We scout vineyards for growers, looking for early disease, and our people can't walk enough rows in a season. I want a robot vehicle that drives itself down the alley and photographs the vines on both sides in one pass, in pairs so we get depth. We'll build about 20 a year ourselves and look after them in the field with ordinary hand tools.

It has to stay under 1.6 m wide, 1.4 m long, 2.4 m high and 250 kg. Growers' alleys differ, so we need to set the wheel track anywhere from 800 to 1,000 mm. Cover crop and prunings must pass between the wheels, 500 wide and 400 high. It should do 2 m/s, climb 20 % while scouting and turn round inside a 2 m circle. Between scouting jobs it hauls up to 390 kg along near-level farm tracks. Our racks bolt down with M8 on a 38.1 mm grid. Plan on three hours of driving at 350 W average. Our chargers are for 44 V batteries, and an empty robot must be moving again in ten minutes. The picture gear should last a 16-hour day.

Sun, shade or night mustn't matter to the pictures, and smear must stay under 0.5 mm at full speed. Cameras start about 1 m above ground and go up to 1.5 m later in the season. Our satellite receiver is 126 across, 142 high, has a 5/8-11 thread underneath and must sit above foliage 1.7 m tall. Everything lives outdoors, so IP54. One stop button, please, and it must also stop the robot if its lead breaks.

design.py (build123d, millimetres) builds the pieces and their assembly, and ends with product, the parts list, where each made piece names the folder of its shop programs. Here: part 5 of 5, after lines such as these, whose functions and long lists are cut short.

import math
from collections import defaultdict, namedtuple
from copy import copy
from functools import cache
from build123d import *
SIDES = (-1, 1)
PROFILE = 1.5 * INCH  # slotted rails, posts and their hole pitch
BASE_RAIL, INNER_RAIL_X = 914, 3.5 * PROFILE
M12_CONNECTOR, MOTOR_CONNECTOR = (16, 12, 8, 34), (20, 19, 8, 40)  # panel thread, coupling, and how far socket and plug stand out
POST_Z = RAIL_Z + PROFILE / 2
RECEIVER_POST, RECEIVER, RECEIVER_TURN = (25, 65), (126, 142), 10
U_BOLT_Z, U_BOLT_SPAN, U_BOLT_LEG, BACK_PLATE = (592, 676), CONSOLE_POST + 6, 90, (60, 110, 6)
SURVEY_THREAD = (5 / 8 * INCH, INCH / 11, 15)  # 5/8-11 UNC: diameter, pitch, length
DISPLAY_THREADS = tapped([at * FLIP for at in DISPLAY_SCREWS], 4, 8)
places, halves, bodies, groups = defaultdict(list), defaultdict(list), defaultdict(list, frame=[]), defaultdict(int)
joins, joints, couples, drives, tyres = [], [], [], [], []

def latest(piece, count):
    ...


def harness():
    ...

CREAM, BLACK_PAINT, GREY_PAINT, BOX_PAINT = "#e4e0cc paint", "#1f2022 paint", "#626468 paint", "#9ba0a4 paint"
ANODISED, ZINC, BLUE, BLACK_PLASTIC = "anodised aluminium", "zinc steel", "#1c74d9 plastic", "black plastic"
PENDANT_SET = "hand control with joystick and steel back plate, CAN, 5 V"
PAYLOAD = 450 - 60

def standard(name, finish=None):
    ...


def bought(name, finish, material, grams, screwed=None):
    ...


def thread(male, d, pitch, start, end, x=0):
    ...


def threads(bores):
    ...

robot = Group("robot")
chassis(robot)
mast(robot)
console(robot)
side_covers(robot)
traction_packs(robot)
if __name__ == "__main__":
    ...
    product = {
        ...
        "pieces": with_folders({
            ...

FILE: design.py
            "Receiver post": bought("survey pole adapter 5/8-11 to M12", "stainless steel", "stainless steel 304", 320,
                                    [thread(True, *SURVEY_THREAD[:2], RECEIVER_POST[1], RECEIVER_POST[1] + SURVEY_THREAD[2]), thread(True, 12, 1.75, 0, -55)]),
            "Display": bought("5 inch touch display with vehicle controller, CAN, 12 to 60 V 6 W", "#8e9396 glass", "glass", 330, threads(DISPLAY_THREADS)),
            "Stop button": bought("emergency stop mushroom head 22 mm, turn to release", "#c0281e plastic", "PA6", 25, [thread(True, 22, 1.5, -2, -14)]),
            "Stop contacts": bought("clip-on contact block for the stop button, two NC contacts 60 V 3 A", BLACK_PLASTIC, "PA6", 25),
            "Stop button nut": bought("ring nut M22x1.5", BLACK_PLASTIC, "PA6", 3, [thread(False, 22, 1.5, 0, 6)]),
            "Hand control": bought(PENDANT_SET, BLACK_PLASTIC, "ABS", 110),
            "Keeper": bought(PENDANT_SET, ZINC, "steel", 9),
            "Holster magnet": standard("MAGNET 10x3"),
            "Tube cap": bought("square tube plug 40", "#3c3d40 plastic", "LDPE", 10),
            "Cross tube cap": bought("square tube plug 40 for a 4 wall", "#3c3d40 plastic", "LDPE", 10),
            "Rail cap": bought("profile end cap with push pin", BLACK_PLASTIC, "PA6", 7),
            "Slot grommet": bought("oval open grommet 64 x 28", "black rubber", "rubber EPDM", 3),
            "Lead bush": bought("cable bush for 4 mm cable", "black rubber", "rubber EPDM", 1),
            "Sleeve": bought("knurled compression limiter M8 x 5", "zinc steel", "steel", 2),
            "Cable clip": bought("P-clip 8", BLACK_PLASTIC, "PA6", 2),
            "U bolt": bought("square U-bolt M6, 30 x 90", "zinc steel", "steel", 48,
                             [thread(True, 6, 1, U_BOLT_LEG, U_BOLT_LEG - 30, side * U_BOLT_SPAN / 2) for side in SIDES]),
            "Slot nut": bought("slot nut M8", "zinc steel", "steel", 15, [thread(False, 8, 1.25, -0.8, -10)]),
            "Double slot nut": bought("double slot nut M8", "zinc steel", "steel", 50, [thread(False, 8, 1.25, -0.8, -10, side * PROFILE / 2) for side in SIDES]),
            "Thumb screw": bought("nylon thumb screw M4x12", "white plastic", "PA6", 3, [thread(True, 4, 0.7, 0, -12)]),
            "Board spacer": bought("spacer 3.2 x 6 x 6", "brass", "brass", 1),
            "Vent plug": bought("membrane vent plug M16x1.5, IP67", "stainless steel", "stainless steel 304", 18, [thread(True, M12_CONNECTOR[0], 1.5, 0, -10)]),
            "Panel nut": bought("panel nut M16x1.5", ZINC, "brass", 3, [thread(False, M12_CONNECTOR[0], 1.5, 0, 2.8)]),
            "Clinch nut M4": standard("CLINCH M4"),
            "Clinch nut M6": standard("CLINCH M6"),
            "Dowel": standard("ISO2338 4x16"),
            "Stator pin": standard("ISO2338 3x6"),
            "Insert M4": standard("INSERT M4x6"),
            "Insert M5": standard("INSERT M5x8"),
            "Washer M16": standard("ISO7089 M16"),
            "Brass nut M12": standard("ISO4032 M12", "brass"),
            "Lock nut M6": standard("ISO7040 M6"),
            "Lock nut M8": standard("ISO7040 M8"),
            "Lock nut M12": standard("ISO7040 M12"),
            "Lock nut M16": standard("ISO7040 M16"),
            "Thin nut M16": standard("ISO4035 M16", ZINC),
            "Hex bolt M6x55": standard("ISO4017 M6x55", ZINC),
            "Hex bolt M6x60": standard("ISO4017 M6x60", ZINC),
            "Flange bolt M8x16": bought("hexagon flange bolt DIN 6921 M8x16, 8.8", ZINC, "steel", 15, [thread(True, 8, 1.25, 0, -16)]),
            "Hex bolt M12x55": standard("ISO4017 M12x55", ZINC),
            "Cap screw M4x25": standard("ISO4762 M4x25", ZINC),
            "Cap screw M4x40": standard("ISO4762 M4x40", ZINC),
            "Cap screw M4x60": standard("ISO4762 M4x60", ZINC),
            "Cap screw M5x20": standard("ISO4762 M5x20", ZINC),
            "Cap screw M6x12": standard("ISO4762 M6x12", ZINC),
            "Cap screw M8x12, thread lock": standard("ISO4762 M8x12", ZINC),
            "Cap screw M8x55": standard("ISO4762 M8x55", ZINC),
            "Cap screw M8x140": standard("ISO4762 M8x140", ZINC),
            "Button screw M4x8": standard("ISO7380 M4x8", ZINC),
            "Button screw M4x12": standard("ISO7380 M4x12", ZINC),
            "Button screw M4x16": standard("ISO7380 M4x16", ZINC),
            "Button screw M5x6": standard("ISO7380 M5x6", ZINC),
            "Button screw M5x8": standard("ISO7380 M5x8", ZINC),
            "Button screw M5x10": standard("ISO7380 M5x10", ZINC),
            "Button screw M6x40": standard("ISO7380 M6x40"),
            "Button screw M8x12": standard("ISO7380 M8x12", ZINC),
            "Button screw M8x16": standard("ISO7380 M8x16", ZINC),
            "Black button screw M8x16": bought("flanged button screw ISO 7380-2 M8x16, 10.9", "blackened steel", "steel", 10, [thread(True, 8, 1.25, 0, -16)]),
            "Countersunk screw M4x10": standard("ISO10642 M4x10", CREAM),
            "Countersunk screw M4x16": standard("ISO10642 M4x16", ZINC),
            "Countersunk screw M8x50": standard("ISO10642 M8x50"),
            "Pan screw M3x6": standard("ISO7045 M3x6", ZINC),
            "Pan screw M3x16": standard("ISO7045 M3x16", ZINC),
            "Tapping screw 2.9x9.5": standard("TAPPING 2.9x9.5"),
            "Tapping screw 2.9x13": standard("TAPPING 2.9x13"),
        }),
        "bodies": bodies,
        "joins": joins,
        "joints": joints,
        "couples": couples,
        "drives": drives,
        "rolls": {"along": [0, 1, 0], "wheels": tyres},
        "tools": [{"on": "Base rail-1", "at": [-INNER_RAIL_X, 0, POST_Z], "payload_kg": PAYLOAD}],
        "carries": [{"on": latest("Base rail", 4), "newtons": round(9.81 * PAYLOAD)}],
        # 44 V, twice: each pack feeds its own side, through its 25 A fuse and the main switch on the far fork, to the near and the far motor
        #   controller. Off leaves the switch's common open; the middle position joins it to the precharge stud, which charges both controllers'
        #   capacitors through the resistor; on joins it to the output. The minus cores are crimped together in the switch's housing.
        #   The cable between the cradles joins only their minus poles. A controller draws 12 A at most, and feeds its motor's phases
        #   (13 A steady, 44 A for seconds, on 2.5 mm2) and, at 5 V, its Hall board through the motor lead.
        # Bus lead: console, near right, far right, far left, near left, computer. It carries CAN, 44 V 0.45 A for console and relay coils,
        #   and the stop button's two contacts: one holds all gate drivers enabled, the other feeds all relays. The console gives the hand
        #   control 5 V.
        # Brake: two relays in each controller drop with either contact, a broken lead, a dead supply or over 55 V; they cut the motor from its
        #   bridge and short its windings. That stops the robot, but on a slope it then creeps (0.06 m/s at 10 degrees): park across the slope.
        # 12.8 V, 30 A: payload battery, terminal fuse, isolator, fuse block; from there the network switch (PoE for the four cameras), the
        #   receiver, the fan and both converters. The charger hangs on the terminal fuse and the minus post.
        # 19 V, 5 A: converter to computer, which feeds the inertial sensor by USB.
        # 42 V, 1 A: strobe converter to both strobe boards, each of which flashes twelve LEDs at 26 A. One pulse of the computer fires a head:
        #   both cameras by their trigger leads, and the strobe by the second pair of its lead.
        "cables": harness(),
        # Every screw in metal that has no lock nut is set with medium thread lock, as are the axles' thin nuts.
        "order": robot.steps,
        "show": [{"move": {"roll": 700}, "seconds": 2}, {"light": True, "seconds": 0.5}, {"move": {"roll": 1400}, "seconds": 2}, {"move": {"roll": 0}, "seconds": 2.5}],
        # The computer box breathes through filters, and each head through membranes; the LEDs face the weather on a varnished board.
        "spec": {"grams": 237000, "volts": 44, "watts": 350, "run_hours": 3, "ip": 54, "use": "vehicle, outdoor"},
    }
